**Background**

Households with hard floors and short-pile rugs want daily cleaning without carrying a machine about. We need a robot vacuum cleaner that also mops, with a charging dock. It cleans without a map. It is a middle-priced product, so cost matters in every piece. We expect to sell 150,000 a year.

**Goals**

- Pass under furniture with 90 mm of clearance and through gaps of 370 mm.
- Travel at 0.25 m/s or more and cross 5 mm door strips.
- Carry 0.35 kg of water and dust, with room for at least 0.25 L of dust.
- Reach dirt at least 35 mm beyond the body, along skirting boards.
- Give at least 800 Pa of sealed suction.
- Run for 1.5 h at 25 W from a 14.4 V supply on board, and recharge within 6 h.
- React to furniture before pushing it with more than 5 N.
- Stop at stairs, and stop its drives when lifted.
- Let the owner clear out hair without tools, and change the battery with a screwdriver.

**Constraints**

- Robot and dock together weigh no more than 3.7 kg without water.
- The dock, without its plug, fits within 190 mm wide, 170 mm deep and 100 mm high.
- The purchased mains adapter gives 19 V and 0.6 A through a 5.5 × 2.1 mm barrel plug. Robot and dock must both accept it.
- The replaceable air filter is the trade's pleated type, 110 × 52 × 8 mm.
- Use is indoors, among dust, hair, grit and splashes from wet cleaning.
- The maker produces small household appliances. Its moulds may have two slides at most, and assembly is by hand with powered screwdrivers.

# The design

**What the floor asks of it**

I allow 3.15 kg for the robot and 0.18 kg for the dock. With 0.35 kg of water and dust the robot weighs 3.5 kg, or 34 N. On a rug I take the drag as a fifth of that, 6.9 N. A 5 mm door strip is the harder case, because each drive wheel must lift its share over an edge. Height decides the layout: everything has to stack within 90 mm.

**A disc that turns on the spot**

Two drive wheels stand on the body's cross diameter, 225 mm apart, with a caster in front. The round body then turns almost within its own outline. It is 331.5 mm long over the buffer strip and 80.8 mm high over the button.

The wheels are sprung. The tank floor lies only 4 mm up, so a 5 mm strip under it lifts the body, and rigid wheels would lose their grip.

**Water round the dust**

The rear bay takes one module, a water tank wrapped in a U round a dust well. The alternative is a flat tank under the bin. Over a 210 × 100 mm bay, 0.3 L stands 14 mm deep; two 2.5 mm walls make that 19 mm. The bin's floor then lies 23 mm up, above the foot of its air inlet at 21 mm, and dust would fall back out. Raising the inlet and all above it by 17 mm, to keep the bin as deep as it is now, makes the robot 98 mm high, which breaks the height limit.

The fan sits ahead of the bin, with a flat duct over it. Behind the bin, its scroll, about 70 mm across at its narrowest, would leave some 30 mm of the 101 mm bay.

The tank is smoked polycarbonate, so the owner sees the level. A sprung latch holds it, and one foam gasket seals both air mouths.

**Wheels on swinging gear cases**

Each gear case swings about its motor's axis, so the motor and its lead hardly move. The arm is 54.8 mm long and swings 25°, which drops the wheel 22 mm. A spring pulls with 21 N at 20.7 mm above the pivot: 21 × 20.7 / 54.3 = 8 N down at the wheel.

- **Speed.** Stages of 11:45, 12:48 and 12:45 give 61:1. A 5,200 rpm motor turns the 66 mm wheel at 85 rpm, or 0.29 m/s.
- **Rug.** 6.9 N × 0.033 m / 2 = 0.11 N m per wheel, against 0.12 rated. The 2 W motor gives 0.0037 × 61 = 0.23 N m before gear losses.
- **Door strip.** With about 15 N on a wheel and a lever of 17.5 mm, it needs 0.26 N m, against a 0.6 N m peak.
- **Teeth.** At that peak the last mesh carries 0.6 / 0.018 = 33 N. On 4.7 mm of face and module 0.8, the 12-tooth nylon pinion sees about 29 MPa.

The wheel is dished over its bearing boss, so its middle stands only 4 mm beyond the bronze bush. The cases are glass-filled nylon, which holds the shaft distances.

**Three separate brush drives**

One motor for all brushes would save two motors. But the side brushes stand 109 mm ahead of the roller, with the wheel wells in between, so each brush has its own drive.

- **Roller.** 7.8:1 from 9,800 rpm gives 1,250 rpm. Its 0.03 N m is 1.5 N at the bristle tips. The 6 W motor offers 0.046 N m before losses. Chevron rows lead at their ends and gather dirt toward the mouth in the middle.
- **Side brushes.** 31:1 from 5,000 rpm gives about 160 rpm. The rated 0.04 N m is 0.5 N at the 76 mm tips, and the 1.5 W motor offers 0.088 N m before losses.

**Suction in a flat space**

A 54 mm impeller on a brushless motor at 15,000 rpm has a tip speed of 42 m/s. Air density times speed squared is 2.2 kPa; I count on half, about 1,000 Pa. The fan needs 0.005 N m, or 7.9 W, from a 12 W motor. It stands on rubber washers and blows toward a vent in the left side.

**Feeling furniture, stairs and hands**

The front half of the rim is a bumper with 4 mm of travel. A leaf spring returns it, and a paddle on each side cuts the beam of a light barrier after 1.6 mm. Slanted guide slots let a one-sided knock trip that side only.

Three sensors look down. The front one is 31 mm ahead of the caster's contact, which leaves 0.10 s at full speed. The other two are 61 mm ahead of the wheels. When a wheel drops, a cam opens a switch and the motors stop.

**Power and leads**

Four lithium-ion cells give 14.4 V × 3.0 Ah = 43.2 Wh. Rated shaft power adds up to about 15 W, which leaves 10 W of the 25 for losses and electronics. The main board lies over the battery with its sockets near the edges. Each kind of motor has its own plug size, so a lead cannot go to the wrong kind. The wheel leads hang in loops to follow the arms.

Two sprung bronze contacts in the dock press on plated pads with just over 1 N each. Robot and dock each have a barrel socket.

**How the pieces are made**

At this volume nearly all housings and gears are injection moulded. Openings whose edges the parting follows lean 3°, so that the mould halves shut off cleanly without more slides. The vent and the tank's opening use up the top shell's two. Motor pinions are turned and hobbed in brass, the bumper's leaf spring, the charging pads and the dock contacts are stamped, the other springs are wound from wire, and foam seals are die-cut. Motors, bearings, switches, cells, filter and the glass top disc are bought.

The glass resists scratches but weighs 457 g. Elastic adhesive in a 0.5 mm channel lets the plastic beneath it expand.

**Assembly and service**

Modules are built aside and lowered onto the chassis: wheel arms and their housings, brush drives, roller housing, fan, then boards and leads. The top shell closes with eight screws from below. Bumper, bottom cover, battery and brushes follow. The battery hatch has two screws. The roller guard unclips by two finger grips, and the caster roller snaps out with its axle.

**Check against the brief**

- **Height and gap:** met, 80.8 and 331.5 mm; the side brushes bend.
- **Speed:** met by calculation, 0.29 m/s.
- **Door strips:** to be tested. Torque suffices, and the side-brush hubs hang 5.3 mm above the floor; at 3.8 mm they could catch on a narrow strip. Their arms end 16 mm from the axis, which leaves 0.5 mm under the cover's dish.
- **Payload:** to be tested. The drives are sized for 0.35 kg, but 110 mm behind the axle it takes 3.4 × 110 / 118 = 3 N off the caster, which may leave little on it. The caster's load, full and empty, has to be worked out from the pieces' masses; if the payload cancels it, weight must move forward. The water volume is to be measured.
- **Dust:** to be tested. There is about 0.30 L of room below the filter tray, but the inlet and its flap lie within that height.
- **Reach:** met diagonally at the front corners, about 45 mm beyond the buffer; missed straight to the side, where the tufts pass the body's widest part by only 13.5 mm. Reaching 35 mm there puts their tips 76 + 21.5 = 97.5 mm from the brush's axis, under the wheels 91 mm behind it; will the buyer accept the reach at the corners?
- **Suction:** to be tested; estimate 1,000 Pa.
- **Mopping:** to be tested; two felt wicks feed a cloth under the tank, and their flow isn't known yet.
- **Running time:** 43.2 / 25 = 1.7 h with fresh cells; to be tested. Cells of 2.6 Ah would give 37.4 / 25 = 1.5 h and leave no reserve.
- **Charging:** 3.0 / 0.6 = 5 h, plus the final taper; to be tested.
- **Bumper force:** to be tested; estimate 3 N at the trip.
- **Stairs:** to be tested, going forward and reversing. Nothing looks down behind the wheels, so the controller keeps reversing short: only back over floor just crossed, by the wheel encoders' count, or just clear of the dock's ramp. A turn on the spot or a lift sets the count to zero.
- **Lifting:** the switches open in the last third of the wheel's drop; to be tested.
- **Hair:** met for the roller; to be tested for the caster, whose roller needs an estimated pull of 40 N and offers little grip (if fingers can't free it, the 2.7 mm throat that holds its 3 mm axle must widen); missed for the side brushes, which each come off by one screw. Their hubs must snap onto the drive instead, firmly enough to stay on in use. The catch and its pull-off force have to be worked out, with only 3.4 mm of the drive's square inside the hub.
- **Battery change:** met, two screws.
- **Mass:** estimate 3.33 kg; to be weighed.
- **Dock:** met, 172 × 148 × 84 mm with its socket.
- **Adapter and filter:** met; both sockets are 5.5 × 2.1 mm, and the filter is the 110 × 52 × 8 mm type.
- **Dust and splashes on the drives:** to be tested; the wheel gears rely on their closed cases, without shaft seals.
- **Mould slides:** met, two at most.
- **Hand assembly:** open. The tank lid, duct lid, impeller shroud and roller plugs are welded, and pinions, bushes, bearings and pins are pressed in. The maker must say whether it can do both; without welding, those four need screws or snaps, and the tank lid a seal as well.
- **Cost:** not costed. The glass and the separate brush motors are the first places to look.

The model that follows doesn't have the snap-on brush hubs yet. They hold up its release; the reach waits for the buyer, and the welding and pressing for the maker.

design.py (build123d, millimetres) builds the pieces and their assembly, and ends with product, the parts list, where each made piece names the folder of its shop programs. Its other words: bodies: what moves as one, the first standing still; joins: how the copies of a body hold; joints: a tree, each at 0 in the pose drawn; stops: copies that meet at the end of a range; couples: gears, screws, belts and cables; followers: pushed along until they touch; rolls: how it runs on the floor; springs: their two ends; cables: drawn only; order: each copy with the way it comes from, and how far; show: about six seconds of the product at work; along: threaded on before the wire is fixed; beside: lies by the product; bends: pressed aside as the other moves; limbs: a latch, tab or flap that bends as part of its piece; yearly: how many are made in a year; spec: the ratings, loads, sizes and flows of such a product; drives: what moves each axis; tools: tool points with their payload. Part 1 of 4:

FILE: design.py
"""Round sweeping, vacuuming and mopping robot with its charging dock. The front is -x, the left side -y."""
from math import acos, atan2, cos, degrees, hypot, pi, radians, sin, sqrt, tan

from build123d import *


CUT, KEEP = Mode.SUBTRACT, Mode.INTERSECT
SIDES = (-1, 1)  # left, right
DRAFT, LEAN = 0.7, 3  # LEAN: of an edge that a step of the parting follows
WALL, THIN = 2.5, 2.0
PILOT, CLEAR, BOSS = 2.3, 3.2, 6.0  # for 2.9 thread-forming screws
PILOT_S, CLEAR_S, BOSS_S = 1.7, 2.4, 5.0  # for 2.2 thread-forming screws

# Skin
HEIGHT, BODY_R, DISC_R, DISC_T, DISC_ROOM, RING_R = 80, 163, 140.5, 3, 1.1, 143.5
DISC_BEAD_R, DISC_BEAD_T = (120, 136), 0.5  # the channel for the disc's adhesive
SKIRT_X, SKIRT_TOP, SKIRT_WALL, SHOULDER_Z, SHOULDER_R = 6.7, 70.5, 2.8, 72.5, 8
BUMPER_R, BUMPER_X, BUMPER_END, BUMPER_WALL, LIP_R = 165, -3, 1.9, 3, 145.5
WINDOW_Z, BUFFER_Z, WINDOW_HALF, WINDOW_T, WINDOW_BEVEL = (31.5, 63), (18, 29.5), 82, 1.7, 0.15
BUTTON_X, BUTTON_W, BUTTON_R = -94, 33, 11
VENT_X, VENT_PITCH, VENT_W, VENT_Z = 64.5, 4.5, 2.4, (23, 51)
VENT_FIELD, VENT_SUNK = (52, 89, 20, 53), 0.4  # the sunk field round the vent: x and z, from and to

# Levels of the body
BELLY, BELLY_TOP, DECK_UNDER, DECK, PILOT_TOP, EAR_TOP, CEILING = 9.5, 12, 16, 18.5, 23, 25.5, 74
DECK_R, DECK_REAR_R, COVER_FRONT_R = 155.5, 159.8, 152
TOWER_TOP = 64
SKIRT_FOOT, BUMPER_FOOT = (x + (SKIRT_TOP - DECK_UNDER) * tan(radians(LEAN)) for x in (SKIRT_X, BUMPER_END))  # both edges of the gap lean back toward the floor
TOWERS = [(x, s * y) for x, y in ((-132, 58), (-60.5, 66), (20, 151), (92, 117)) for s in SIDES]
COVER_SCREWS = [(x, s * y) for x, y in ((-121, 63), (-46, 52), (53, 117)) for s in SIDES]

# Bumper's inside
BUMP, STRIP_Z, STRIP_IN_R, STRIP_SCREW_R, STRIP_BOSS_TOP = 4, (13.7, 15.7), 148, 160.3, 22.5
STRIP_ANGLES = [180 + s * a for a in (13, 38, 74) for s in SIDES]
GUIDE_PIN, GUIDE_PIN_D, SWAY, GUIDE_FLANK = (-10, 150.5), 5, 1.8, 30
BARRIER, BARRIER_Z, BARRIER_EAR, TRIP = (-126, 71), 25, 7, 1.6
LEAF_X, LEAF_Z, LEAF_T, LEAF_HALF, LEAF_SCREW = -154.4, 36, 0.4, 50, (-137, 10)

# Wheel modules
WHEEL_R, WHEEL_W, TRACK, RIM_R, TREADS = 33, 17, 225, 29, 28
WHEEL_STAGES = ((0.5, 11, 45), (0.6, 12, 48), (0.8, 12, 45))  # module, pinion, wheel
SHIFT, BACKLASH = 0.3, 0.12  # in modules
THRUST, GEAR_HUB, GEAR_GATE = (4.2, 0.8), 7.6, 3.1  # a gear runs on a boss of its case, across and high; the gate lies outside that boss, on the hub
WHEEL_SHAFTS = [sum(m * (a + b) / 2 for m, a, b in WHEEL_STAGES[:k]) for k in range(4)]
ARM, ARM_TILT, DROP, CASE_Y = WHEEL_SHAFTS[-1], 8, 25, 123
PIVOT_X, PIVOT_Z = -ARM * cos(radians(ARM_TILT)), WHEEL_R + ARM * sin(radians(ARM_TILT))
CASE_R, CASE_H, SLEEVE_R, JOURNAL_R, TRUNNION_R = (14.5, 21.5), 13, 14.7, 13.7, 4
CASE_SCREWS = [(-10.5, 0), (18, 14), (18, -14), (ARM + 22.5, 0)]
LUG_R, LUG_ANGLE, SPRING_Y, SPRING_HOOK_X, SPRING_D, SPRING_WIRE = 21, 100, 130.5, 21.6, 7.5, 0.9
HOOK_T, WELL_TAPE = 3, (100, 19, 0.25)
WELL_X, WELL_Y, WELL_TOP = (-70.5, 36), (101.5, 140.8), 67.5
WELL_EARS = [(-78, 126), (43, 106), (43, 128)]
DROP_SWITCH, DROP_BODY, DROP_PLUNGER_X, DROP_STROKE = (PIVOT_X + 3.5, 110), (13.3, 5.3, 6.5), 4, 1.6
DROP_CAM_D, DROP_CAM = 6, (14.3, 326.5)  # radius and angle about the pivot; it meets the plunger in the last third of the drop
AXLE_D, AXLE_PLAY, AXLE_FLAT, AXLE_Z, AXLE_NECK = 6, 0.04, 2.2, (-15, 15.4), (4, 11.6)
MOTOR_D, MOTOR_L, MOTOR_HOLES, SHAFT_L = 24.4, 30.8, 8.5, 7  # size 370 can: two M3 holes 17 apart
MOTOR_TAGS, TAG_L, TAG_HOLE = [(s * 9, 0) for s in SIDES], 2.5, 2.2
ENCODER_GAP = 1.6  # an M6 nylon washer keeps the board off the motor's can

# Side brushes
BRUSH, BRUSH_REACH, TUFT_Z = (-91, 102.5), 76, 8.5
BRUSH_STAGES = ((0.4, 11, 70), (0.5, 12, 58))
BRUSH_CLUSTER = BRUSH_STAGES[1][0] * sum(BRUSH_STAGES[1][1:]) / 2
BRUSH_MOTOR = BRUSH_CLUSTER + BRUSH_STAGES[0][0] * sum(BRUSH_STAGES[0][1:]) / 2
BRUSH_CASE_SCREWS = [(x, s * y) for x, y in ((BRUSH_CLUSTER / 2, 15.5), (29, 14.5)) for s in SIDES]
BRUSH_EAR = (38, 18.5)

# Roller
ROLLER_X, ROLLER_Z, ROLLER_R, TUBE_D, TUBE_WALL, TUBE_Y, TUNNEL_R, TUNNEL_Y = 18, 19.5, 20.3, 20, 2, (-70, 72), 21, (-81.5, 77)  # the bristles sweep the floor with their last 0.8
IDLER_TEETH, SOCKET_TEETH, ROLLER_SLOPE, CHEVRON = 39, 23, 26, 48
ROLLER_CAN, ROLLER_SPIGOT, ROLLER_BOLTS = (27.7, 38, 2.3), (10, 2.6), [(0, s * 8) for s in SIDES]  # size 385 can and shaft: two M2.5 holes 16 apart
ROLLER_KNURL, ROLLER_BORE = 2.4, 2.38  # the pinion is reamed 3/32 inch
ROLLER_SHAFTS = [0, WHEEL_SHAFTS[1], WHEEL_SHAFTS[1] + 0.6 * (12 + IDLER_TEETH) / 2]
ROLLER_SHAFTS.append(ROLLER_SHAFTS[-1] + 0.6 * (IDLER_TEETH + SOCKET_TEETH) / 2)
ROLLER_CASE_SCREWS = [(-10.5, 0), (21.5, 13), (21.5, -13), (42, -10.5)]
SOCKET_BEARING, SOCKET_PIN = (10, 15, 4), (4, 12)  # a sealed 6700 toward the brush, a steel pin in the lid
ROLLER_PILLARS = [(18, 46), (45, 23.5)]  # x, z
ROLLER_EARS, EAR_SLOT = [(-10.5, -68), (-10.5, 24), (47, -74), (47, 46)], 0.8
MOUTH_Y, INLET_Z, OUTLET_Z = 35, (21, 35), (50, 58)
GUARD_X, GUARD_Y, GUARD_Z = (-8.5, 55), 96, (7.5, 9.7)
GUARD_CLIPS = [(GUARD_X[0], -45), (GUARD_X[0], 45), (GUARD_X[1], -62), (GUARD_X[1], 62)]
LIP_SCREWS, LIP_ROOT, LIP_TIP = [(47, y) for y in (-63, -21, 21, 63)], 37.3, 29.2

# Fan
FAN, FAN_Z, FAN_RIM, DUCT_TOP, IMPELLER_R, BLADES, EXHAUST_Y = (-21.5, -33), 45, 60, 71, 27, 9, -100
FAN_POSTS, FAN_POST_TOP, FAN_SLEEVE_D = [(-30, 9), (-30, -85), (50, -49.5)], 55.5, 4
FAN_VENTS, FAN_VENT_D = [(a * 6.5, b * 3.8) for a in SIDES for b in SIDES], 3

# Caster, pads, battery
CASTER_X, CASTER_WELL_R, CASTER_TRAIL, CASTER_R, CASTER_THRUST, CASTER_BOSS_TOP = -123, 18.5, 5, 10, 30, 42
CASTER_W, CASTER_PIN, CASTER_THROAT, SKID_Z, FORK_R, FORK_RIM, FORK_ROOF = 10, (3, 18), 2.7, 4, 17.6, 16, 21.6
JAW_T, JAW_GAP, JAW_Z = 1, 1.1, (7.2, 13)  # the sprung jaws of the axle's seats: thickness, room behind them, tip and root
PAD, PAD_SIZE, PAD_T, PAD_FLANGE, PAD_PIN_X, PAD_PIN_D = (-123, 36.5), (18, 22), 0.4, 15, 12.6, 1.6
BAY_X, BAY_Y, BAY_TOP, HATCH_X, HATCH_Y = (-102.2, -62.8), (-35.6, 48), 51.5, (-103, -58), 56
HATCH_SCREWS = [(-96, s * 51.5) for s in SIDES]
BATTERY_HEADER, VH_PITCH, VH_MATED, BATTERY_PAD = (-93, 42), 3.96, 16.5, (22, 36, 3)  # JST VH, under the main board
PLUG_SLOT = (6.6, 5, 0.6)  # passes a PHR-2 or ZHR-3 plug
PAD_SLOT, DROP_SLOT = (PAD[0], PAD[1] + 6), (-53, 80)

# Boards
MAIN_X, MAIN_Y, MAIN_Z, PCB = (-130, -64), 55, 58.5, 1.6
MAIN_SCREWS = [(x, s * 29) for x in (-121, -69) for s in SIDES]
SENSOR_Z, SENSOR_SIZE, SMALL_PCB = 47, (12, 26), 1.2
SENSOR_R, SENSOR_HEADINGS, SENSOR_PAIR, HOOD_REACH, HOOD_FOOT = 137, (0, -35, 35), (5.1, 10.15), 20.5, 1
SENSORS = [*((BUMPER_X - SENSOR_R * cos(radians(a)), SENSOR_R * sin(radians(a)), 180 - a) for a in SENSOR_HEADINGS), (-33, 149.3, 90)]  # x, y, heading; the last follows walls
PLUG_SERIES = {"PH": (2, 3.9, 4.5, 6, 7.5), "ZH": (1.5, 3, 3.5, 4.5, 5.6)}  # JST: pitch; a header's length beyond its pins, its width and height; the mated height
SOCKETS = {  # lead: series, pins, x, y, turn. Each kind of motor has a PH plug of its own size; all else has ZH, where like plugs have like pins
    "panel": ("ZH", 6, -68, 20, 90), "wall sensor": ("ZH", 5, -68, 41, 90), "button": ("ZH", 5, -68, -9, 90), "roller": ("PH", 4, -68, 8, 90), "fan": ("PH", 3, -68, -39, 90),
    "front sensor": ("ZH", 5, -126, 0, 90), "front cliff": ("ZH", 4, -126, -12.2, 90),
    **{f"{side} {lead}": (series, n, x, s * y, turn) for side, s in zip(("left", "right"), SIDES)
       for lead, series, n, x, y, turn in (("barrier", "ZH", 3, -126, 22.4, 90), ("sensor", "ZH", 5, -126, 40, 90), ("pad", "ZH", 2, -119.5, 41, 90), ("brush", "PH", 2, -110, 51, 0),
                                           ("cliff", "ZH", 4, -100.5, 51, 0), ("drop", "ZH", 3, -91, 51, 0), ("wheel", "PH", 5, -80, 51, 0))},
}
SENSOR_LEAD, CLIFF_LEAD, BUTTON_LEAD, ENCODER_LEAD, JACK_LEAD = (-4.2, -7.2), (0, -7.6), (10.5, 0), (0, 9), (28, -7)  # where the wires are soldered
CLIFFS, CLIFF_Z, CLIFF_SCREW = [(-148.7, 0, 0), (-61, -131, 0), (-61, 131, 180)], 20.5, 10
CLIFF_FACE, CLIFF_LENS, CLIFF_LENS_Y, CLIFF_LOW = CLIFF_Z - 7.1, (5.6, 4.3, 1), 2.9, 11.8  # the TCRT5000 stands 7.1 high
BUTTON_BOARD_Z, BUTTON_BOSS_Y, FLANGE_Z, PLUG_H = 66, 23, (CEILING - 1.7, CEILING - 0.3), PLUG_SERIES["PH"][-1]
PANEL_ANGLE, PANEL_R, PANEL_W, PANEL_TOP = 67, 153.5, 44, 54

# Tank with dust well
TANK_X, TANK_Y, TANK_FOOT_Y, TANK_Z, TANK_STEP, TANK_WALL = 61.6, 105, 99, (4, 60.5), 18.8, 2.5
TANK_BLEND, TANK_CORNER = TANK_WALL / 2, 1.5 * TANK_WALL  # inside and outside
DUST_X, DUST_Y, TRAY_Z, FILTER = (TANK_X + TANK_WALL, 139), 68, 37, (52, 110)
FILTER_X, TANK_LID_TOP, TANK_OPENING_TOP, BAY_FACE = 103, 63, 65, TANK_X - 0.25  # the tank goes 0.7 past home as it latches
TANK_RAMP, MOP_R, MOP_PRESS, FLAP, FLAP_T = 14.5, 143, 0.25, (65.6, 21.6, 39), 0.5  # flap: width, foot, top
LATCH_X, LATCH_Y, LATCH_Z, LATCH_TRAVEL, LATCH_SEAT, LATCH_SPRING_Y = (150, 158.8), 19, 36, 3.5, 30.5, 14.1
BARB_X, THUMB_Y, THUMB_Z, LID_TAB_X = (154, 159.1), 9.5, (38.5, 56), 90
FOAM_T, FILLER, WICKS = 3, (84, 85), [(84, -84), (84, 84)]
SEAL_W, SEAL_T, SEAL_GAP, PREFILTER = 3, 3, 2.4, (56, 114)  # foam rings, squeezed by 28 percent
# Rings and gasket are soft semi-closed EPDM foam, 8 kPa at 25 percent: about 10 N to seat the tank or lift the tray

# Dock; its origin is the middle of its back edge
DOCK, DOCK_W, DOCK_DEPTH, DOCK_H, DOCK_WAIST, DOCK_BASE = (446, 752), 170, 58, 84, 40, 7
RAMP_W, RAMP_REACH, DISH_Y, DISH_R, DISH_Z, NOSE_Z, NOSE_RUN = 136, 148, -98, 18, 1.4, 0.5, 10
DOCK_WINDOW_Z, DOCK_WINDOW_HALF, DOCK_LENS, DOCK_LENS_Y = (48, 79), 55, (50, 24), -17
DOCK_TOWERS, DOCK_BOARD_Z = [(-62, -27), (62, -27)], 66
DOCK_JACK = (-21, 22)  # y, z
CONTACT_ROOT_Y, CONTACT_CREST = -28, (-106, -85)  # the crest runs on under the pad until the bumper meets the dock
DOCK_FEET, FOOT_D, FOOT_H, FOOT_PROUD = [(s * x, y) for s in SIDES for x, y in ((70, -13), (52, -95))], 10, 5, 0.2
DOCK_HEADER, DOCK_SLOT = (-28, -7.5), (0, -19)


# Outlines and features that many pieces share
def polar(r, angle, centre=(0, 0)):
    return (centre[0] + r * cos(radians(angle)), centre[1] + r * sin(radians(angle)))


def circles(d, *centres):
    with BuildSketch() as s:
        with Locations(*(centres or [(0, 0)])):
            Circle(d / 2)
    return s.sketch


def poly(*corners):
    """A polygon; a third number rounds that corner."""
    with BuildSketch() as s:
        with BuildLine():
            Polyline(*(c[:2] for c in corners), close=True)
        make_face()
        for c in corners:
            if len(c) > 2 and c[2]:
                fillet(s.vertices().sort_by_distance((*c[:2], 0))[0], c[2])
    return s.sketch


def rect(x0, x1, y0, y1, r=0):
    (x0, x1), (y0, y1) = sorted((x0, x1)), sorted((y0, y1))
    return poly((x0, y0, r), (x1, y0, r), (x1, y1, r), (x0, y1, r))


def pad(w, h, r=0, at=(0, 0)):
    return rect(at[0] - w / 2, at[0] + w / 2, at[1] - h / 2, at[1] + h / 2, r)


def hull(a, ra, b, rb):
    """Two circles and their common tangents."""
    way = degrees(atan2(b[1] - a[1], b[0] - a[0]))
    turn = degrees(acos((ra - rb) / hypot(b[0] - a[0], b[1] - a[1])))
    with BuildSketch() as s:
        with BuildLine():
            back = ThreePointArc(polar(ra, way + turn, a), polar(ra, way + 180, a), polar(ra, way - turn, a))
            front = ThreePointArc(polar(rb, way - turn, b), polar(rb, way, b), polar(rb, way + turn, b))
            Line(back @ 1, front @ 0)
            Line(front @ 1, back @ 0)
        make_face()
    return s.sketch


def keyed(d, flat):
    """A round with one flat, that far from its middle."""
    return circles(d) - rect(flat, d, -d, d)


def two_flats(d, flat):
    return circles(d) & rect(-flat, flat, -d, d)


def prism(outline, z0, z1, slope=DRAFT):
    """The outline at z0, drawn to z1 and narrowing on the way by its draft."""
    if len(outline.faces()) > 1:
        return Part([prism(face, z0, z1, slope).solid() for face in outline.faces()])
    with BuildPart() as p:
        extrude(Pos(0, 0, z0) * outline, abs(z1 - z0), dir=(0, 0, 1 if z1 > z0 else -1))
        if slope:
            draft([f for f in p.faces() if abs(f.normal_at().Z) < 0.5], Plane((0, 0, z0), z_dir=(0, 0, z1 - z0)), slope)
    return p.part


def rise(outline, z0, z1, mode=Mode.ADD, slope=DRAFT):
    add(prism(outline, z0, z1, slope), mode=mode)


def flat(outline, z0, z1, mode=Mode.ADD):
    extrude(Pos(0, 0, z0) * outline, z1 - z0, dir=(0, 0, 1), mode=mode)


def along_y(outline, y0, y1, slope=0):
    """An outline in x and z, drawn from y0 to y1."""
    return Rot(90, 0, 0) * prism(outline, -y0, -y1, slope)


def along_x(outline, x0, x1, slope=0):
    """An outline in y and z, drawn from x0 to x1."""
    return Plane.YZ.location * prism(outline, x0, x1, slope)


def turned(*corners, x=0, half=180):
    """An outline in radius and z, revolved about an upright axis at x; with half, only that far each side of the front."""
    with BuildPart() as p:
        revolve(Rot(0, 0, 180 - half) * (Rot(90, 0, 0) * poly(*corners)), Axis.Z, 2 * half)
    return Pos(x, 0, 0) * p.part


def bore(d, centres, z0, z1):
    flat(circles(d, *centres), z0, z1, CUT)


def pilots(d, centres, z, end):
    """Deep cored holes that open at z, with draft."""
    rise(circles(d + 0.05, *centres), z, end, CUT, 0.5)


def mouth(d, centres, z, up=1, size=0.4):
    """Lead-in chamfers of holes that open upward or downward at z."""
    with Locations(*centres):
        add(turned((0, z - up * (size + 0.2)), (d / 2 - 0.2, z - up * (size + 0.2)), (d / 2 + size, z), (0, z)), mode=CUT)


def inside_corners(part):
    """The edges at which two faces meet in a sharp inside corner."""
    normals, found = {}, ShapeList()
    for face in part.faces():
        for edge in face.edges():
            normal = face.normal_at(edge @ 0.5)
            if edge in normals and normal.cross(edge % 0.5).dot(normals[edge]) > 0.2:
                found.append(edge)
            normals[edge] = normal
    return found


def blend(part, r, *levels):
    """Rounds the inside corners that lie in these levels or rise from them; without levels, all of them."""
    lies = lambda edge, z: any(abs((edge @ t).Z - z) < 0.01 for t in (0, 1))
    fillet([edge for edge in inside_corners(part) if not levels or any(lies(edge, z) for z in levels)], r)


def posts(centres, z0, top, pilot, d=9.6):
    """Posts cored from below, each with a screw boss on top."""
    rise(circles(d, *centres), z0, top - 7)
    rise(circles(2 * pilot + 1.5, *centres), top - 7, top)
    rise(circles(d - 3.6, *centres), DECK_UNDER, top - 9, CUT)
    bore(pilot, centres, top - 7.4, top)


def ears(centres, z, slot=0):
    """Screw ears of a module that stands on the deck at z; each drops over a boss that locates it. Slotted ones are that much longer along y."""
    outline = lambda d: Sketch([hull((x, y - slot / 2), d / 2, (x, y + slot / 2), d / 2) for x, y in centres]) if slot else circles(d, *centres)
    rise(outline(9.6), z, z + EAR_TOP - DECK)
    rise(outline(BOSS + 0.25), z, z + PILOT_TOP - DECK, CUT)
    flat(outline(CLEAR), z, z + EAR_TOP - DECK, CUT)


def teeth(module, count, shift, phase=0):
    """Involute teeth of 20 degrees; with phase 0 a tooth points along x. The wheel of each pair has the backlash."""
    angle, pitch = radians(20), module * count / 2
    base, tip, root = pitch * cos(angle), pitch + module * (1 + shift), pitch - module * (1.25 - shift)
    thick = module * (pi / 2 + 2 * shift * tan(angle) - (BACKLASH if shift < 0 else 0))
    involute = lambda a: tan(a) - a
    half = lambda r: degrees(thick / 2 / pitch + involute(angle) - involute(acos(base / max(r, base))))
    foot, step, edges = max(base, root), 360 / count, []
    for k in range(count):
        at = lambda r, side, k=k: polar(r, phase + k * step + side * half(r))
        for side in (-1, 1):
            edges.append(Edge.make_three_point_arc(at(foot, side), at((foot + tip) / 2, side), at(tip, side)))
            if root < foot:
                edges.append(Edge.make_line(at(root, side), at(foot, side)))
        edges += [Edge.make_line(at(tip, -1), at(tip, 1)), Edge.make_line(at(root, 1), at(root, -1, k + 1))]
    with BuildSketch() as s:
        make_face(edges)
    return s.sketch


def wheel_teeth(module, count):
    """A driven wheel, with a gap toward its pinion at -x."""
    return teeth(module, count, -SHIFT, 180 + 180 / count)


def dish(module, count, hub, z0, z1):
    """Thins a gear between its hub and its rim."""
    flat(circles(module * count - 3.1 * module - 3.6) - circles(hub), z0, z1, CUT)


# Body
def wheel_opening(s, front=-45):
    return poly((front, s * 102, 2), (35.5, s * 102, 2), (35.5, s * 122.5, 2), (28, s * 122.5), (28, s * 140.3, 2), (-51.5, s * 140.3, 2), (-51.5, s * 121.5, 1), (front, s * 121.5))


def guide_slot(s):
    """The room of a bumper pin. A knock on this side drives the pin back along the slanted flank, while the other pin only slides outward."""
    x, y = GUIDE_PIN
    run = (SWAY - 0.2) / tan(radians(GUIDE_FLANK))
    with BuildSketch() as room:
        add(poly(*((x + dx, s * (y + dy)) for dx, dy in ((0, -0.2), (run, -SWAY), (BUMP, -SWAY), (BUMP, SWAY), (0, SWAY)))))
        offset(amount=GUIDE_PIN_D / 2)
    return room.sketch


def roller_opening(x0, x1):
    return poly((x0, -97, 2), (x1, -97, 2), (x1, 97, 2), (-24, 97, 2), (-24, 78.3, 2), (x0, 78.3))


def cliff_windows(grow):
    return Sketch([pad(8.2 + grow, 12.8 + grow, 1.5, c[:2]) for c in CLIFFS])


def brush_points(points):
    """Points of the side brush's case, on both sides of the chassis."""
    return [(BRUSH[0] + y, s * (BRUSH[1] - x)) for s in SIDES for x, y in points]


def both(points):
    return [(x, s * y) for s in SIDES for x, y in points]


CLIFF_BOSSES = [polar(CLIFF_SCREW, 90 + a, (x, y)) for x, y, a in CLIFFS]
BRUSH_EARS = brush_points(both([BRUSH_EAR]))
PAD_PINS = both([(PAD[0] + s * PAD_PIN_X, PAD[1]) for s in SIDES])
BARRIER_BOSSES = both([(BARRIER[0] + BARRIER_EAR, BARRIER[1])])
STRIP_SCREWS = [polar(STRIP_SCREW_R, a, (BUMPER_X, 0)) for a in STRIP_ANGLES]
SADDLES = ((WELL_Y[0] - 1, JOURNAL_R), (WELL_Y[1] + 1, TRUNNION_R))  # y, radius of the arm's journal


def make_chassis():
    # The deck that carries every module
    deck = circles(2 * DECK_R) + (circles(2 * DECK_REAR_R) & rect(-25, 200, -200, 200)) + circles(9.4, *(c[:2] for c in SENSORS[3:]))
    deck -= [rect(BAY_FACE + 0.05, 200, -TANK_FOOT_Y - 0.4, TANK_FOOT_Y + 0.4), roller_opening(-5.7, 42.3), *(wheel_opening(s, -42.5) for s in SIDES)]
    with BuildPart() as p:
        flat(circles(2 * BUMPER_R), DECK_UNDER, DECK)
        # Front wall
        front = turned((152.5, DECK), (DECK_R - 0.2, DECK), (DECK_R - 0.7, 68), (153, 68))
        add([front & prism(rect(-160, -117, s * y0, s * y1), DECK, top) for s in SIDES for y0, y1, top in ((18, 104, 26), (42, 64, 38), (78, 104, 38), (52, 62, 67))])
        # Rim walls that back the skirt, and walls of the tank's bay, open in the middle for the two air mouths
        rim = circles(2 * (DECK_REAR_R - 0.2)) - circles(2 * (DECK_REAR_R - 3.1))
        for s in SIDES:
            bay = poly((BAY_FACE - 3, s * 43), (BAY_FACE, s * 43), (BAY_FACE, s * TANK_Y), (117, s * TANK_Y), (117, s * 108.2), (BAY_FACE - 3, s * 108.2))
            rise(bay + [rim & rect(x0, x1, s * 106, s * 170) for x0, x1 in ((SKIRT_FOOT, 32), (92, 117))], DECK, TOWER_TOP)
        # Battery bay, open below
        rise(rect(BAY_X[0] - 2.3, BAY_X[1] + 2.3, BAY_Y[0] - 2.3, BAY_Y[1] + 2.3, 4), DECK, BAY_TOP + WALL)
        rise(rect(*BAY_X, *BAY_Y, 2), DECK_UNDER, BAY_TOP, CUT)
        rise(rect(-74, BAY_X[1] + 1, 35.6, 37.6), BAY_TOP, 30)
        # Towers for the top shell's screws, and posts for fan and boards
        rise(circles(11.6, *TOWERS), DECK, TOWER_TOP)
        posts(FAN_POSTS, DECK, FAN_POST_TOP, PILOT)
        posts(MAIN_SCREWS[:2], DECK, MAIN_Z, PILOT_S)
        posts([c[:2] for c in SENSORS[1:]], DECK, SENSOR_Z, PILOT_S, 9)
        rise(Sketch([pad(2, 13, at=c) for c in both([BARRIER])]), DECK, BARRIER_Z)
        # Stiffening ribs under and on the deck
        under = [rect(x, x + 1.8, -w, w) for x, w in ((-52, 44), (-38, 96), (-25, 76), (-16, 76))] + [rect(-52, -15, y - 0.9, y + 0.9) for y in (-38, -15, 15, 38)]
        rise(under[0] + under[1:], DECK_UNDER, BELLY_TOP + 0.1)
        upper = [rect(-61.5, x, y - 1, y + 1) for x, y in ((-8, -6), (-16, 17), (-8, 34))] + [rect(-48, -8, y - 1, y + 1) for y in (-75, -57.5, 54, 70)]
        upper += [rect(x - 1, x + 1, y0, y1) for x in (-47, -20) for y0, y1 in ((-76, -57), (-6, 71))]
        rise(upper[0] + upper[1:], DECK, 25)
        # Walls, posts and ribs are blended into the deck, which is then cut to its outline
        blend(p.part, 1, DECK_UNDER, DECK, BAY_TOP)
        flat(deck, 0, HEIGHT, KEEP)
        rise(circles(7.8, *TOWERS), DECK_UNDER, TOWER_TOP - WALL, CUT)
        bore(CLEAR, TOWERS, TOWER_TOP - 3, TOWER_TOP)
        # Caster well, open below, between two ribs
        rise(Sketch([rect(-120, -104, s * 21, s * 23) for s in SIDES]), DECK, 25)
        rise(circles(2 * CASTER_WELL_R + 4.2, (CASTER_X, 0)), DECK, 27.5)
        rise(circles(13.6, (CASTER_X, 0)), 27.5, CASTER_THRUST + WALL)
        rise(circles(9, (CASTER_X, 0)), CASTER_THRUST + WALL, CASTER_BOSS_TOP)
        rise(circles(2 * CASTER_WELL_R, (CASTER_X, 0)), DECK_UNDER, 25, CUT)
        rise(circles(9.4, (CASTER_X, 0)), 25, CASTER_THRUST, CUT)
        bore(4.15, [(CASTER_X, 0)], 20, CASTER_BOSS_TOP)
        mouth(4.15, [(CASTER_X, 0)], CASTER_THRUST, -1)
        # Saddles of the wheel arms and pockets of the drop switches
        for s in SIDES:
            for y, r in SADDLES:
                saddle = lambda wide, thick, slope: prism(pad(wide, thick, at=(PIVOT_X, s * y)), DECK, PIVOT_Z - 0.55 * r, slope)
                add(saddle(2 * r + 1, 9, LEAN) & saddle(60, 2.2, DRAFT))
                add(along_y(circles(2 * r + 0.3, (PIVOT_X, PIVOT_Z)), s * y - 2, s * y + 2), mode=CUT)
            with Locations((DROP_SWITCH[0], s * DROP_SWITCH[1])):
                add(prism(pad(DROP_BODY[0] + 2.8, DROP_BODY[1] + 2.8, 1) - pad(DROP_BODY[0] - 0.04, DROP_BODY[1] - 0.04), DECK, DECK + 3, 0))
        # Bosses for boards, spring, light barriers and hatch
        for centres, z0, z1 in ((MAIN_SCREWS[2:], BAY_TOP + WALL, MAIN_Z), ([SENSORS[0][:2]], 27.5, SENSOR_Z), (both([LEAF_SCREW]), 27.5, LEAF_Z), (BARRIER_BOSSES, DECK, BARRIER_Z), (CLIFF_BOSSES, DECK, CLIFF_Z), (CLIFF_BOSSES, DECK_UNDER, 14.8), (HATCH_SCREWS, DECK, 23)):
            rise(circles(4.8, *centres), z0, z1)
        for centres, z0, z1 in ((MAIN_SCREWS[2:], 52.6, MAIN_Z), ([SENSORS[0][:2]], SENSOR_Z - 6.5, SENSOR_Z), (both([LEAF_SCREW]), LEAF_Z - 7, LEAF_Z), (CLIFF_BOSSES + HATCH_SCREWS, 14, BARRIER_Z)):
            bore(PILOT_S, centres, z0, z1)
        pilots(PILOT_S, BARRIER_BOSSES, BARRIER_Z, DECK_UNDER)
        # Two T posts take the push on the switch panel
        rise(Sketch([Rot(0, 0, PANEL_ANGLE) * (pad(2.2, 6, at=(PANEL_R - 1.15, s * 21)) + pad(7, 2.2, at=(PANEL_R - 4, s * 21))) for s in SIDES]), DECK, 48, slope=0.55)
        # Bosses under the modules' ears and over the bottom cover's screws
        seats = both(WELL_EARS) + BRUSH_EARS + ROLLER_EARS
        rise(circles(BOSS, *seats), DECK, PILOT_TOP)
        rise(circles(BOSS, *COVER_SCREWS), DECK, 24.5)
        bore(PILOT, seats, DECK_UNDER, PILOT_TOP)
        pilots(PILOT, COVER_SCREWS, DECK_UNDER, 25)
        # Ribs behind the charging pads' flanges, each with a pin that the pad is pushed on
        rise(Sketch([pad(2.2, 16, at=c) for c in PAD_PINS]), DECK_UNDER, BELLY_TOP + PAD_T)
        flat(circles(PAD_PIN_D + 0.04, *PAD_PINS), BELLY_TOP - 0.6, BELLY_TOP + PAD_T)
        # Openings: brush shafts, cliff holders, bumper guides, guard clips, leads with their plugs
        bore(12.4, both([BRUSH]), DECK_UNDER, DECK)
        flat(cliff_windows(-0.04), DECK_UNDER, DECK, CUT)
        flat(Sketch([guide_slot(s) for s in SIDES]), DECK_UNDER, DECK, CUT)
        flat(Sketch([rect(x + (-0.2 if x < 0 else -3.5), x + (4 if x < 0 else 0.2), y - 5.5, y + 5.5) for x, y in GUARD_CLIPS]), DECK_UNDER, DECK, CUT)
        flat(Sketch([pad(11.6, 4.7, at=c) for c in both([DROP_SWITCH])]), DECK_UNDER, DECK, CUT)
        flat(Sketch([pad(*PLUG_SLOT, c) for c in both([PAD_SLOT, DROP_SLOT])]), DECK_UNDER, DECK, CUT)
        flat(pad(13, 11.2, 0.6, (BATTERY_HEADER[0], BATTERY_HEADER[1] - 0.6)), BAY_TOP, BAY_TOP + WALL, CUT)
    return p.part


def hatch_outline(grow):
    return rect(HATCH_X[0] - grow, HATCH_X[1] + grow, -HATCH_Y - grow, HATCH_Y + grow, 4 + grow)


def make_bottom_cover():
    with BuildPart() as p:
        add(turned((0, BELLY), (140, BELLY), (BODY_R, 14.3), (BODY_R, DECK_UNDER), (161, DECK_UNDER), (140, BELLY_TOP), (0, BELLY_TOP)))
        # In front it ends in a lip under the bumper's strip
        nose = rect(-200, SKIRT_FOOT, -200, 200)
        flat(nose - circles(2 * COVER_FRONT_R), 0, 20, CUT)
        flat(nose, STRIP_Z[0] - 0.3, 20, CUT)
        # Dishes of the side brushes
        with Locations(*both([BRUSH])):
            add(turned((0, 11), (24.5, 11), (24.5, BELLY_TOP), (15, 14.6), (0, 14.6)))
            add(turned((0, BELLY - 1), (28, BELLY - 1), (14.7, 12.6), (0, 12.6)), mode=CUT)
        flat(nose - circles(2 * COVER_FRONT_R), 0, 20, CUT)
        # Cups for the screws and ribs up to the deck
        rise(circles(10.6, *COVER_SCREWS), BELLY_TOP, DECK_UNDER)
        rise(circles(6.8, *COVER_SCREWS), BELLY, DECK_UNDER - THIN, CUT)
        rise(Sketch([rect(x, x + 1.5, s * 60, s * 74) for x in (-110, -100, -90, -80, -70) for s in SIDES] + [rect(66, 84, s * 103, s * 104.5) for s in SIDES]), BELLY_TOP, DECK_UNDER - 0.1)
        # Seats of the charging pads
        flat(Sketch([pad(2 * PAD_FLANGE + 3.4, PAD_SIZE[1] + 3.4, 1, c) for c in both([PAD])]), BELLY_TOP - 0.5, BELLY_TOP + 1.3)
        flat(Sketch([pad(2 * PAD_FLANGE + 0.2, PAD_SIZE[1] + 0.2, at=c) for c in both([PAD])]), BELLY_TOP, DECK_UNDER, CUT)
        bore(PAD_PIN_D + 0.8, PAD_PINS, BELLY_TOP - 0.8, BELLY_TOP)
        bore(CLEAR, COVER_SCREWS, BELLY, DECK_UNDER)
        flat(rect(BAY_FACE + 0.05, 200, -TANK_FOOT_Y - 0.4, TANK_FOOT_Y + 0.4) + roller_opening(GUARD_X[0] - 0.8, GUARD_X[1] + 0.8) + [wheel_opening(s) for s in SIDES], 0, 20, CUT)
        # Beside the hatch a notch takes a fingernail, and the vestige of the hatch's gate
        flat(hatch_outline(0.3) + pad(10, 3, 1, (sum(HATCH_X) / 2, HATCH_Y)) + circles(2 * CASTER_WELL_R + 1, (CASTER_X, 0)) + rect(-110, -100, -8, 8), 0, 20, CUT)
        flat(Sketch([pad(PAD_SIZE[0] + 1.8, PAD_SIZE[1] + 0.2, at=c) for c in both([PAD])]), 0, 20, CUT)
        flat(cliff_windows(0.6), 0, 20, CUT)
        bore(10, both([BRUSH]), 0, 20)
        bore(8, TOWERS, 0, 20)
    return p.part


HATCH_TABS = [rect(HATCH_X[1] - 3, HATCH_X[1] + 2.5, s * 30, s * 40) for s in SIDES]


def make_battery_hatch():
    with BuildPart() as p:
        flat(hatch_outline(0), BELLY, BELLY_TOP)
        flat(Sketch(HATCH_TABS), BELLY_TOP + 0.1, BELLY_TOP + 1.7)
        flat(Sketch(HATCH_TABS) & hatch_outline(0), BELLY_TOP, BELLY_TOP + 0.1)
        rise(circles(8.6, *HATCH_SCREWS), BELLY_TOP, DECK_UNDER)
        rise(circles(5.2, *HATCH_SCREWS), BELLY, DECK_UNDER - 1.5, CUT)
        bore(CLEAR_S, HATCH_SCREWS, BELLY, DECK_UNDER)
    return p.part


def make_battery_pad():
    with BuildPart() as p:
        flat(pad(*BATTERY_PAD[:2], 2), 0, BATTERY_PAD[2])
    return p.part


def tank_opening():
    """It widens toward the rear, the way its slide draws."""
    half = lambda x: TANK_Y + 0.6 + (x - 120) * tan(radians(LEAN))
    return prism(poly(*((x, s * half(x)) for s in SIDES for x in (100, 200)[::s])), DECK_UNDER, TANK_OPENING_TOP, 0)


def panel_opening():
    half = PANEL_W / 2 + 0.3 + ((DECK + PANEL_TOP) / 2 - DECK_UNDER) * tan(radians(LEAN))
    return Rot(0, 0, PANEL_ANGLE) * prism(rect(148, 200, -half, half), DECK_UNDER, PANEL_TOP + 0.2, LEAN)


def nose_opening():
    return prism(rect(-300, SKIRT_X, -300, 300), SKIRT_TOP, 0, -LEAN)


def flange_room():
    return prism(rect(-200, SKIRT_X, -200, 200), SKIRT_TOP, HEIGHT, -LEAN)


def make_top_shell():
    seat = HEIGHT - DISC_T
    with BuildPart() as p:
        # Rear half: skirt, shoulder and rim
        add(turned((BODY_R, DECK_UNDER), (BODY_R - 0.6, SHOULDER_Z, SHOULDER_R), (RING_R - 1, HEIGHT - 0.7), (RING_R - 1, HEIGHT - 3.7), (BODY_R - 0.6 - SKIRT_WALL, SHOULDER_Z - 2.1, SHOULDER_R - SKIRT_WALL), (BODY_R - SKIRT_WALL, DECK_UNDER)))
        add([nose_opening(), flange_room()], mode=CUT)
        # Front half: a flange that the bumper's lip slides over
        add(turned((140.6, SKIRT_TOP), (152, SKIRT_TOP), (152, 72.5), (RING_R, 72.5), (RING_R - 0.1, 77.4), (DISC_R + DISC_ROOM + 0.2, 77.4), (140.5, 76)) & flange_room())
        # Seat of the disc, with the ring round it
        add(turned((0, CEILING), (RING_R - 0.5, CEILING), (RING_R - 0.5, 77.4), (RING_R - 0.1, 77.4), (RING_R - 0.1, HEIGHT - 0.4), (RING_R - 0.5, HEIGHT), (DISC_R + DISC_ROOM, HEIGHT), (DISC_R + DISC_ROOM, seat), (0, seat)))
        # A channel keeps the adhesive thick, so that the shell can grow under the glass
        rise(circles(2 * DISC_BEAD_R[1]) - circles(2 * DISC_BEAD_R[0]), seat, seat - DISC_BEAD_T, CUT, LEAN)
        # Ribs under the seat; the outer two hold the tank down
        rise(Sketch([rect(64, 108, s * 98, s * 100) for s in SIDES]), CEILING + 0.5, TANK_LID_TOP + 0.3)
        rise(Sketch([rect(x, x + 1.5, -w, w) for x, w in ((66, 96), (92, 96), (118, 72))] + [rect(-56, 58, y, y + 1.5) for y in (44, 76, 94, -60, -78, -95)]), CEILING, CEILING - 4)
        rise(Sketch([rect(x + 1.4, x + 26.1, y - 0.75, y + 0.75) for x in (66, 92) for y in (-60, -30, 0, 30, 60)]), CEILING, CEILING - 3.5)
        add(prism(circles(BOSS + 0.4, *TOWERS[2:]), seat, TOWER_TOP) & turned((0, 60), (158, 60), (158, 72), (144, seat - 0.2), (0, seat - 0.2)))
        rise(circles(BOSS + 0.4, *TOWERS[:2]), 72, TOWER_TOP)
        bore(PILOT, TOWERS, TOWER_TOP, 71.6)
        mouth(PILOT, TOWERS, TOWER_TOP, -1)
        button_bosses = both([(BUTTON_X, BUTTON_BOSS_Y)])
        rise(circles(BOSS_S, *button_bosses), CEILING, BUTTON_BOARD_Z + SMALL_PCB)
        bore(PILOT_S, button_bosses, BUTTON_BOARD_Z, CEILING)
        flat(pad(BUTTON_W + 0.5, BUTTON_W + 0.5, BUTTON_R + 0.25, (BUTTON_X, 0)), CEILING, HEIGHT, CUT)
        # The latch's catch: it keeps the tank within 0.3 of home, against the gasket's push
        rise(rect(BARB_X[1], 160.4, -7, 7), 70, TANK_OPENING_TOP - 1)
        add([tank_opening(), panel_opening()], mode=CUT)
        vents = Sketch([pad(VENT_W, VENT_Z[1] - VENT_Z[0], 0.8, (VENT_X + k * VENT_PITCH, sum(VENT_Z) / 2)) for k in range(4)])
        add(along_y(vents, -153, -136, 1), mode=CUT)
        floor = turned((0, DECK_UNDER), (BODY_R - VENT_SUNK, DECK_UNDER), (BODY_R - 0.6 - VENT_SUNK, SHOULDER_Z), (0, SHOULDER_Z))
        add(along_y(rect(*VENT_FIELD, 2), -156, -130, 1) - floor, mode=CUT)
    return p.part


def make_top_disc():
    with BuildPart() as p:
        flat(circles(2 * DISC_R) - pad(BUTTON_W + 2 * DISC_ROOM, BUTTON_W + 2 * DISC_ROOM, BUTTON_R + DISC_ROOM, (BUTTON_X, 0)), 0, DISC_T)
        chamfer(p.faces().sort_by(Axis.Z)[-1].outer_wire().edges(), 0.4)
    return p.part


def make_button():
    with BuildPart() as p:
        rise(pad(BUTTON_W, BUTTON_W, BUTTON_R), FLANGE_Z[1], HEIGHT + 0.8)
        fillet(p.faces().sort_by(Axis.Z)[-1].edges(), 1)
        add(turned((0, HEIGHT + 0.3), (9, HEIGHT + 0.3), (12.5, HEIGHT + 0.9), (0, HEIGHT + 0.9)), mode=CUT)
        # It rests on the switch by its stem, with play over the flange; two feet take a hard push
        flat(pad(BUTTON_W + 4, BUTTON_W + 4, BUTTON_R + 2), *FLANGE_Z)
        rise(pad(BUTTON_W - 3.6, BUTTON_W - 3.6, BUTTON_R - 1.8), FLANGE_Z[0], HEIGHT - 1.3, CUT)
        rise(Sketch([pad(6, 1.8, at=(0, s * BUTTON_W / 2)) for s in SIDES]), FLANGE_Z[0], BUTTON_BOARD_Z + SMALL_PCB + 0.6)
        rise(circles(3.4), HEIGHT - 1.3, BUTTON_BOARD_Z + SMALL_PCB + 4.3)
        blend(p.part, 0.5)
    return p.part


def make_switch_panel():
    # Recess for the rocker and the charging socket on the right side; z points outward, y up
    high = PANEL_TOP - DECK
    # Its sides lean with the edges of the shell's opening
    outline = lambda inset: poly(*((s * (PANEL_W / 2 - inset - y * tan(radians(LEAN))), y, 2) for s in SIDES for y in (inset - high / 2, high / 2 - inset)[::s]))
    with BuildPart() as p:
        rise(outline(0), 0, 10)
        rise(pad(PANEL_W + 6, high - 10), 0, 4.2)
        rise(outline(THIN), 10, THIN, CUT)
        blend(p.part, 1, THIN)
        blend(p.part, 0.8, 4.2)
        add(along_y(circles(2 * BODY_R - 0.6, (0, -PANEL_R)), -30, 30), mode=KEEP)
        flat(pad(13, 19.2, at=(9, 0)), 0, THIN, CUT)  # the standard cut-out of a KCD1 rocker
        bore(8.2, [(-10, 0)], 0, THIN)  # for a 5.5 x 2.1 panel socket
    return p.part


# Bumper
def bumper_r(z):
    return BUMPER_R - (z - STRIP_Z[1]) * tan(radians(0.55))


def window_openings():
    w0, w1 = WINDOW_Z
    band = turned((158, w0 + 3.6), (166, w0 + 3.4), (166, w1 - 3.4), (158, w1 - 3.6), x=BUMPER_X, half=WINDOW_HALF - 1.2)
    return Compound((band - [along_x(pad(14, 60, at=(s * LEAF_HALF, 47)), -140, -165, 0.6) for s in SIDES]).solids())


def behind_bumper():
    return prism(rect(BUMPER_FOOT, 200, -200, 200), STRIP_Z[1], HEIGHT + 20, -LEAN)


def make_bumper():
    low, (w0, w1), (b0, b1) = STRIP_Z[1], WINDOW_Z, BUFFER_Z
    with BuildPart() as p:
        add(turned((BUMPER_R, low), (bumper_r(SHOULDER_Z + 1), SHOULDER_Z + 1, SHOULDER_R + 1), (LIP_R, HEIGHT - 0.2, 0.8), (LIP_R, HEIGHT - 3), (bumper_r(71.4) - BUMPER_WALL, 71.4, SHOULDER_R - 2), (BUMPER_R - BUMPER_WALL, low), x=BUMPER_X, half=90))
        extrude(p.faces().filter_by(Plane.YZ), 9, dir=(1, 0, 0))
        add(behind_bumper(), mode=CUT)
        # Recesses for the window and the buffer strip
        add(turned((bumper_r(w0) - WINDOW_T, w0), (167, w0 - 0.9), (167, w1 + 0.9), (bumper_r(w1) - WINDOW_T, w1), x=BUMPER_X, half=WINDOW_HALF), mode=CUT)
        add(turned((BUMPER_R - 1, b0), (167, b0 - 0.8), (167, b1 + 0.8), (BUMPER_R - 1, b1), x=BUMPER_X, half=WINDOW_HALF), mode=CUT)
        # Openings behind the window, between two pillars that the spring bears on
        add(window_openings(), mode=CUT)
        # Paddles for the light barriers and bosses for the strip
        add([along_x(pad(1.8, 4.4, at=(s * BARRIER[1], BARRIER_Z + 6.4)), BUMPER_X - sqrt(162.3 ** 2 - BARRIER[1] ** 2), BARRIER[0] - TRIP, 0.6) for s in SIDES])
        rise(circles(5.3, *STRIP_SCREWS), STRIP_BOSS_TOP, low)
        bore(PILOT_S, STRIP_SCREWS, low, STRIP_BOSS_TOP - 1.2)
    return p.part


WINDOW_END = -bumper_r(WINDOW_Z[0]) * cos(radians(WINDOW_HALF - 0.1))


def make_bumper_window():
    # It is drawn from its mould along x; its long edges are bevelled toward the inside for that
    z0, z1 = WINDOW_Z[0] + 0.1, WINDOW_Z[1] - 0.1
    with BuildPart() as p:
        add(turned((bumper_r(z0 + WINDOW_BEVEL) - WINDOW_T, z0 + WINDOW_BEVEL), (bumper_r(z0), z0), (bumper_r(z1), z1), (bumper_r(z1 - WINDOW_BEVEL) - WINDOW_T, z1 - WINDOW_BEVEL), half=90))
        flat(rect(-200, WINDOW_END, -200, 200), 0, HEIGHT, KEEP)
        # A square land for the gate
        add(turned(*((bumper_r(z) - t, z) for z, t in ((z0, WINDOW_T), (z0, 0), (z0 + 1, 0), (z0 + 1, WINDOW_T))), half=1.5))
    return p.part


BUFFER_R, BUFFER_STRIP_Z, BUFFER_HALF = (BUMPER_R - 1, BUMPER_R + 0.5), (BUFFER_Z[0] + 0.25, BUFFER_Z[1] - 0.25), WINDOW_HALF - 0.1


def make_buffer_strip():
    (r0, r1), (z0, z1) = BUFFER_R, BUFFER_STRIP_Z
    with BuildPart() as p:
        add(turned((r0, z0), (r1, z0), (r1, z1), (r0, z1), half=BUFFER_HALF))
    return p.part


def make_retaining_strip():
    # It slides between the deck and the bottom cover
    with BuildPart() as p:
        band = (circles(2 * BUMPER_R - 1, (BUMPER_X, 0)) - circles(2 * STRIP_IN_R, (BUMPER_X, 0))) & rect(-200, BUMPER_FOOT - 0.3, -200, 200)
        band -= [circles(47, *both([(BRUSH[0] - BUMP / 2, BRUSH[1])])), circles(24, *((x - BUMP / 2, y) for x, y, _ in CLIFFS[1:])), rect(-157.6, -140, -14.5, 14.5, 2)]
        flat(band, *STRIP_Z)
        flat(circles(GUIDE_PIN_D, *both([GUIDE_PIN])), STRIP_Z[1], DECK)
        bore(2, both([GUIDE_PIN]), STRIP_Z[0], DECK - 1.5)
        bore(CLEAR_S, STRIP_SCREWS, *STRIP_Z)
    return p.part


LEAF_BEND, LEAF_FOOT, LEAF_NOTCH, LEAF_WING, LEAF_ROOT, LEAF_FREE = 1.6, (-132.5, 15), (-144, 4), (40, 46), 16.5, 3
LEAF_TIP = BUMPER_X - sqrt((bumper_r(LEAF_WING[1]) - BUMPER_WALL) ** 2 - LEAF_HALF ** 2)
LEAF_PATH = [(-LEAF_HALF, LEAF_TIP), (-LEAF_ROOT, LEAF_X), (LEAF_ROOT, LEAF_X), (LEAF_HALF, LEAF_TIP)]  # y, x


def leaf_foot():
    """The foot of the bumper spring, seen from above."""
    return rect(LEAF_X - 3, LEAF_FOOT[0], -LEAF_FOOT[1], LEAF_FOOT[1]) - rect(LEAF_NOTCH[0], -130, -LEAF_NOTCH[1], LEAF_NOTCH[1], 1) - circles(CLEAR_S, *both([LEAF_SCREW]))


def make_bumper_spring():
    # Its wings are bent LEAF_FREE degrees further than they sit: 1.5 N at rest, 3 N at the trip
    x, z, t = LEAF_X, LEAF_Z, LEAF_T
    with BuildPart() as p:
        add(along_y(poly((LEAF_FOOT[0], z), (x, z, LEAF_BEND + t), (x, LEAF_WING[1]), (x + t, LEAF_WING[1]), (x + t, z + t, LEAF_BEND), (LEAF_FOOT[0], z + t)), -LEAF_FOOT[1], LEAF_FOOT[1]))
        flat(leaf_foot(), z - 1, 50, KEEP)
        add(Pos(0, 0, sum(LEAF_WING) / 2) * Plane.YZ.location * bent_strip(LEAF_PATH, t, LEAF_BEND, LEAF_WING[1] - LEAF_WING[0]))
    return p.part


# Wheel modules: x runs from the pivot to the axle, z outward; the left one is drawn
LUG = polar(LUG_R, LUG_ANGLE + ARM_TILT)
SLEEVE_STEP, SLEEVE_END = WELL_Y[0] + 0.5 - CASE_Y, WELL_Y[0] - 4 - CASE_Y
WHEEL_PINS = [(x, 0) for x in WHEEL_SHAFTS[1:3]]

MOTOR_SCREWS = both([(0, MOTOR_HOLES)])


def case_outline(inset=0):
    return hull((0, 0), CASE_R[0] - inset, (ARM, 0), CASE_R[1] - inset)


def make_left_gear_case():
    with BuildPart() as p:
        rise(case_outline(), 0, CASE_H)
        rise(hull((ARM + 19, 0), 3, CASE_SCREWS[3], 2.9), 0, CASE_H)
        rise(case_outline(1.9), CASE_H, THIN, CUT)
        rise(circles(BOSS_S, *CASE_SCREWS[:3]), THIN, CASE_H)
        rise(circles(14.4, (ARM, 0)), 0, -6.5)  # boss of the axle's bush
        blend(p.part, 1, THIN)
        fillet(inside_corners(p.part).filter_by(Plane.XY), 1)
        # Motor sleeve, which is the inner journal, blended into the floor, with the drop switch's cam
        sleeve = turned((0, THIN), (SLEEVE_R + 2, THIN), (SLEEVE_R + 2, 0), (SLEEVE_R, 0, 1), (SLEEVE_R - 0.25, SLEEVE_STEP), (0, SLEEVE_STEP))
        add(sleeve & prism(case_outline() + circles(2 * SLEEVE_R + 0.04), 0, SLEEVE_END, 0))
        rise(circles(2 * JOURNAL_R), SLEEVE_STEP, SLEEVE_END)
        rise(circles(DROP_CAM_D, polar(DROP_CAM[0], DROP_CAM[1] + ARM_TILT)), 0, -17)
        flat(circles(BOSS_S, *WHEEL_PINS), -1.2, 0)
        flat(circles(THRUST[0], WHEEL_PINS[0]), THIN, THIN + THRUST[1])
        add(turned((0, SLEEVE_END), (MOTOR_D / 2 + 0.35, SLEEVE_END), (MOTOR_D / 2 + 0.1, 0, 0.8), (0, 0)), mode=CUT)
        # Spring lug
        flat(hull(polar(13.6, LUG_ANGLE + ARM_TILT), 4.6, LUG, 4) - circles(26), 0, 3)
        rise(circles(4, LUG), 3, 12.5)
        bore(9.96, [(ARM, 0)], -2, THIN)
        rise(circles(10.2, (ARM, 0)), -6.5, -2, CUT)
        mouth(9.96, [(ARM, 0)], THIN)
        bore(1.98, WHEEL_PINS, 0, THIN + THRUST[1])
        bore(6.5, [(0, 0)], 0, THIN)
        bore(CLEAR, MOTOR_SCREWS, 0, THIN)
        pilots(PILOT_S, CASE_SCREWS, CASE_H, THIN)
    return p.part


def make_right_gear_case():
    with BuildPart() as p:
        add(mirror(make_left_gear_case(), Plane.XZ, mode=Mode.PRIVATE))
    return p.part


def make_gear_case_lid():
    top = CASE_H + THIN
    with BuildPart() as p:
        flat(case_outline(0.15) + hull((ARM + 19, 0), 3, CASE_SCREWS[3], 2.9), CASE_H, top)
        flat(circles(BOSS_S, *WHEEL_PINS), top, top + 0.7)
        flat(circles(11.5), top, WELL_Y[1] - 0.5 - CASE_Y)
        rise(circles(2 * TRUNNION_R), top, WELL_Y[1] + 2.6 - CASE_Y)
        rise(circles(4.6), CASE_H, top + 3.5, CUT)
        flat(circles(11, (ARM, 0)), top, top + 2)
        bore(6.96, [(ARM, 0)], CASE_H, top + 0.7)
        mouth(6.96, [(ARM, 0)], CASE_H, -1)
        flat(circles(THRUST[0], WHEEL_PINS[1]), CASE_H - THRUST[1], CASE_H)
        bore(2.05, WHEEL_PINS, CASE_H - THRUST[1], 14.4)
        mouth(2.05, WHEEL_PINS[:1], CASE_H, -1, 0.3)
        mouth(2.05, WHEEL_PINS[1:], CASE_H - THRUST[1], -1, 0.3)
        bore(CLEAR_S, CASE_SCREWS, CASE_H, top)
    return p.part


PINION_W, PINION_BORE = 4.2, 2


def pinion(module, count, shaft=PINION_BORE):
    with BuildPart() as p:
        flat(teeth(module, count, SHIFT), 0, PINION_W)
        bore(shaft, [(0, 0)], 0, PINION_W)  # pressed on the knurl of the motor's shaft
    return p.part


def make_motor_pinion():
    return pinion(*WHEEL_STAGES[0][:2])


def make_first_gear():
    (m0, _, big), (m1, small, _) = WHEEL_STAGES[:2]
    with BuildPart() as p:
        flat(wheel_teeth(m0, big), 3, 6)
        dish(m0, big, 9.6, 4.8, 6)
        flat(teeth(m1, small, SHIFT), 6, 12.8)
        bore(2.1, [(0, 0)], 2, 13)
    return p.part


def make_second_gear():
    (m0, _, big), (m1, small, _) = WHEEL_STAGES[1:]
    with BuildPart() as p:
        flat(wheel_teeth(m0, big), 8, 12)
        dish(m0, big, GEAR_HUB, 10, 12)
        flat(teeth(m1, small, SHIFT), 2.2, 8)
        bore(2.1, [(0, 0)], 2, 13)
    return p.part


def make_axle_gear():
    module, _, count = WHEEL_STAGES[2]
    with BuildPart() as p:
        flat(wheel_teeth(module, count), 2.8, 7.5)
        dish(module, count, 10.6, 4.8, 7.5)
        rise(circles(10.6), 7.5, AXLE_NECK[1] - 0.1)
        flat(two_flats(AXLE_D - 0.1, AXLE_FLAT - 0.03), 2, 13, CUT)
    return p.part


AXLE_FLATS, AXLE_TAP = ((AXLE_Z[0], -7), (2.8, AXLE_NECK[1])), (7, 9)  # from, to; thread and hole depths
CLIP_GROOVE = (3.2, 0.7)  # diameter and width, for DIN 6799 3.2


def make_axle():
    (z0, z1), step = AXLE_Z, AXLE_NECK[1]
    r, neck = (AXLE_D - AXLE_PLAY) / 2, (AXLE_NECK[0] - AXLE_PLAY) / 2
    with BuildPart() as p:
        add(turned((0, z0), (r - 0.3, z0), (r, z0 + 0.3), (r, step - 0.3), (r - 0.3, step), (neck, step), (neck, z1 - 0.3), (neck - 0.3, z1), (0, z1)))
        flat(circles(5) - circles(CLIP_GROOVE[0]), step, step + CLIP_GROOVE[1], CUT)  # a clip behind the gear keeps the axle in
        for a, b in AXLE_FLATS:
            flat(Sketch([rect(s * AXLE_FLAT, s * 4, -4, 4) for s in SIDES]), a, b, CUT)
        add(turned((0, z0), (1.5, z0), (1.5, z0 + AXLE_TAP[0]), (1.25, z0 + AXLE_TAP[0]), (1.25, z0 + AXLE_TAP[1]), (0, z0 + AXLE_TAP[1] + 0.75)), mode=CUT)  # M3
    return p.part


WHEEL_Z = (TRACK / 2 - WHEEL_W / 2 - CASE_Y, TRACK / 2 + WHEEL_W / 2 - CASE_Y)
WHEEL_MID, WEB = sum(WHEEL_Z) / 2, (AXLE_Z[0] - THIN, AXLE_Z[0])


def rim_outline():
    return (RIM_R - 0.15, WHEEL_Z[0]), (RIM_R, WHEEL_MID), (RIM_R - 0.15, WHEEL_Z[1])


def make_wheel():
    with BuildPart() as p:
        add(turned(*rim_outline(), (RIM_R - 2, WHEEL_Z[1]), (RIM_R - 2.3, WEB[1]), (0, WEB[1]), (0, WEB[0]), (RIM_R - 2.3, WEB[0]), (RIM_R - 2.2, WHEEL_Z[0])))
        rise(circles(10.6), WEB[1], -7)
        with PolarLocations(0, 6):
            rise(rect(4.8, RIM_R - 1.6, -0.7, 0.7), WEB[1], -9)
        blend(p.part, 0.8)
        rise(two_flats(AXLE_D - AXLE_PLAY, AXLE_FLAT), WEB[1], -6, CUT, -0.5)
        bore(CLEAR, [(0, 0)], *WEB)
    return p.part


def make_tyre():
    with BuildPart() as p:
        add(turned(*rim_outline(), (WHEEL_R - 1.6, WHEEL_Z[1]), (WHEEL_R - 1.5, WHEEL_MID), (WHEEL_R - 1.6, WHEEL_Z[0])))
        # Two staggered rows of blocks
        for edge, phase in zip(WHEEL_Z, (0, 180 / TREADS)):
            block = (circles(2 * WHEEL_R) - circles(2 * RIM_R + 2)) & rect(0, 40, -2.4, 2.4)
            with PolarLocations(0, TREADS, 270 + ARM_TILT + phase):
                rise(block, WHEEL_MID, edge)
    return p.part


def journal_slots():
    """The slots of the right wheel housing that drop over the arm's journals."""
    slots = []
    for y, r in SADDLES:
        r += 0.15
        slot = along_y(hull((PIVOT_X, PIVOT_Z), r, (PIVOT_X, 0), r + PIVOT_Z * sin(radians(LEAN))), y - 9, y + 9)
        slots.append(slot & prism(pad(60, 4.4, at=(PIVOT_X, y)), PIVOT_Z + r + 1, 0, -LEAN))
    return slots


def lead_notch():
    """The way of the cliff sensor's lead out of the right wheel housing."""
    return along_x(poly((131.7, DECK), (136.9, DECK), (136.4, 28, 2), (132.2, 28, 2)), WELL_X[0] - 5, WELL_X[0] + 5) & prism(rect(WELL_X[0] - 3, WELL_X[0] + 2, 120, 150), DECK, 30, LEAN)


SPRING_LUG = polar(LUG_R, LUG_ANGLE, (PIVOT_X, PIVOT_Z))
SPRING_SPAN, HOOK_TOP = (SPRING_LUG[0] + 2 + SPRING_WIRE / 2, SPRING_HOOK_X - SPRING_WIRE / 2), SPRING_LUG[1] + HOOK_T / 2
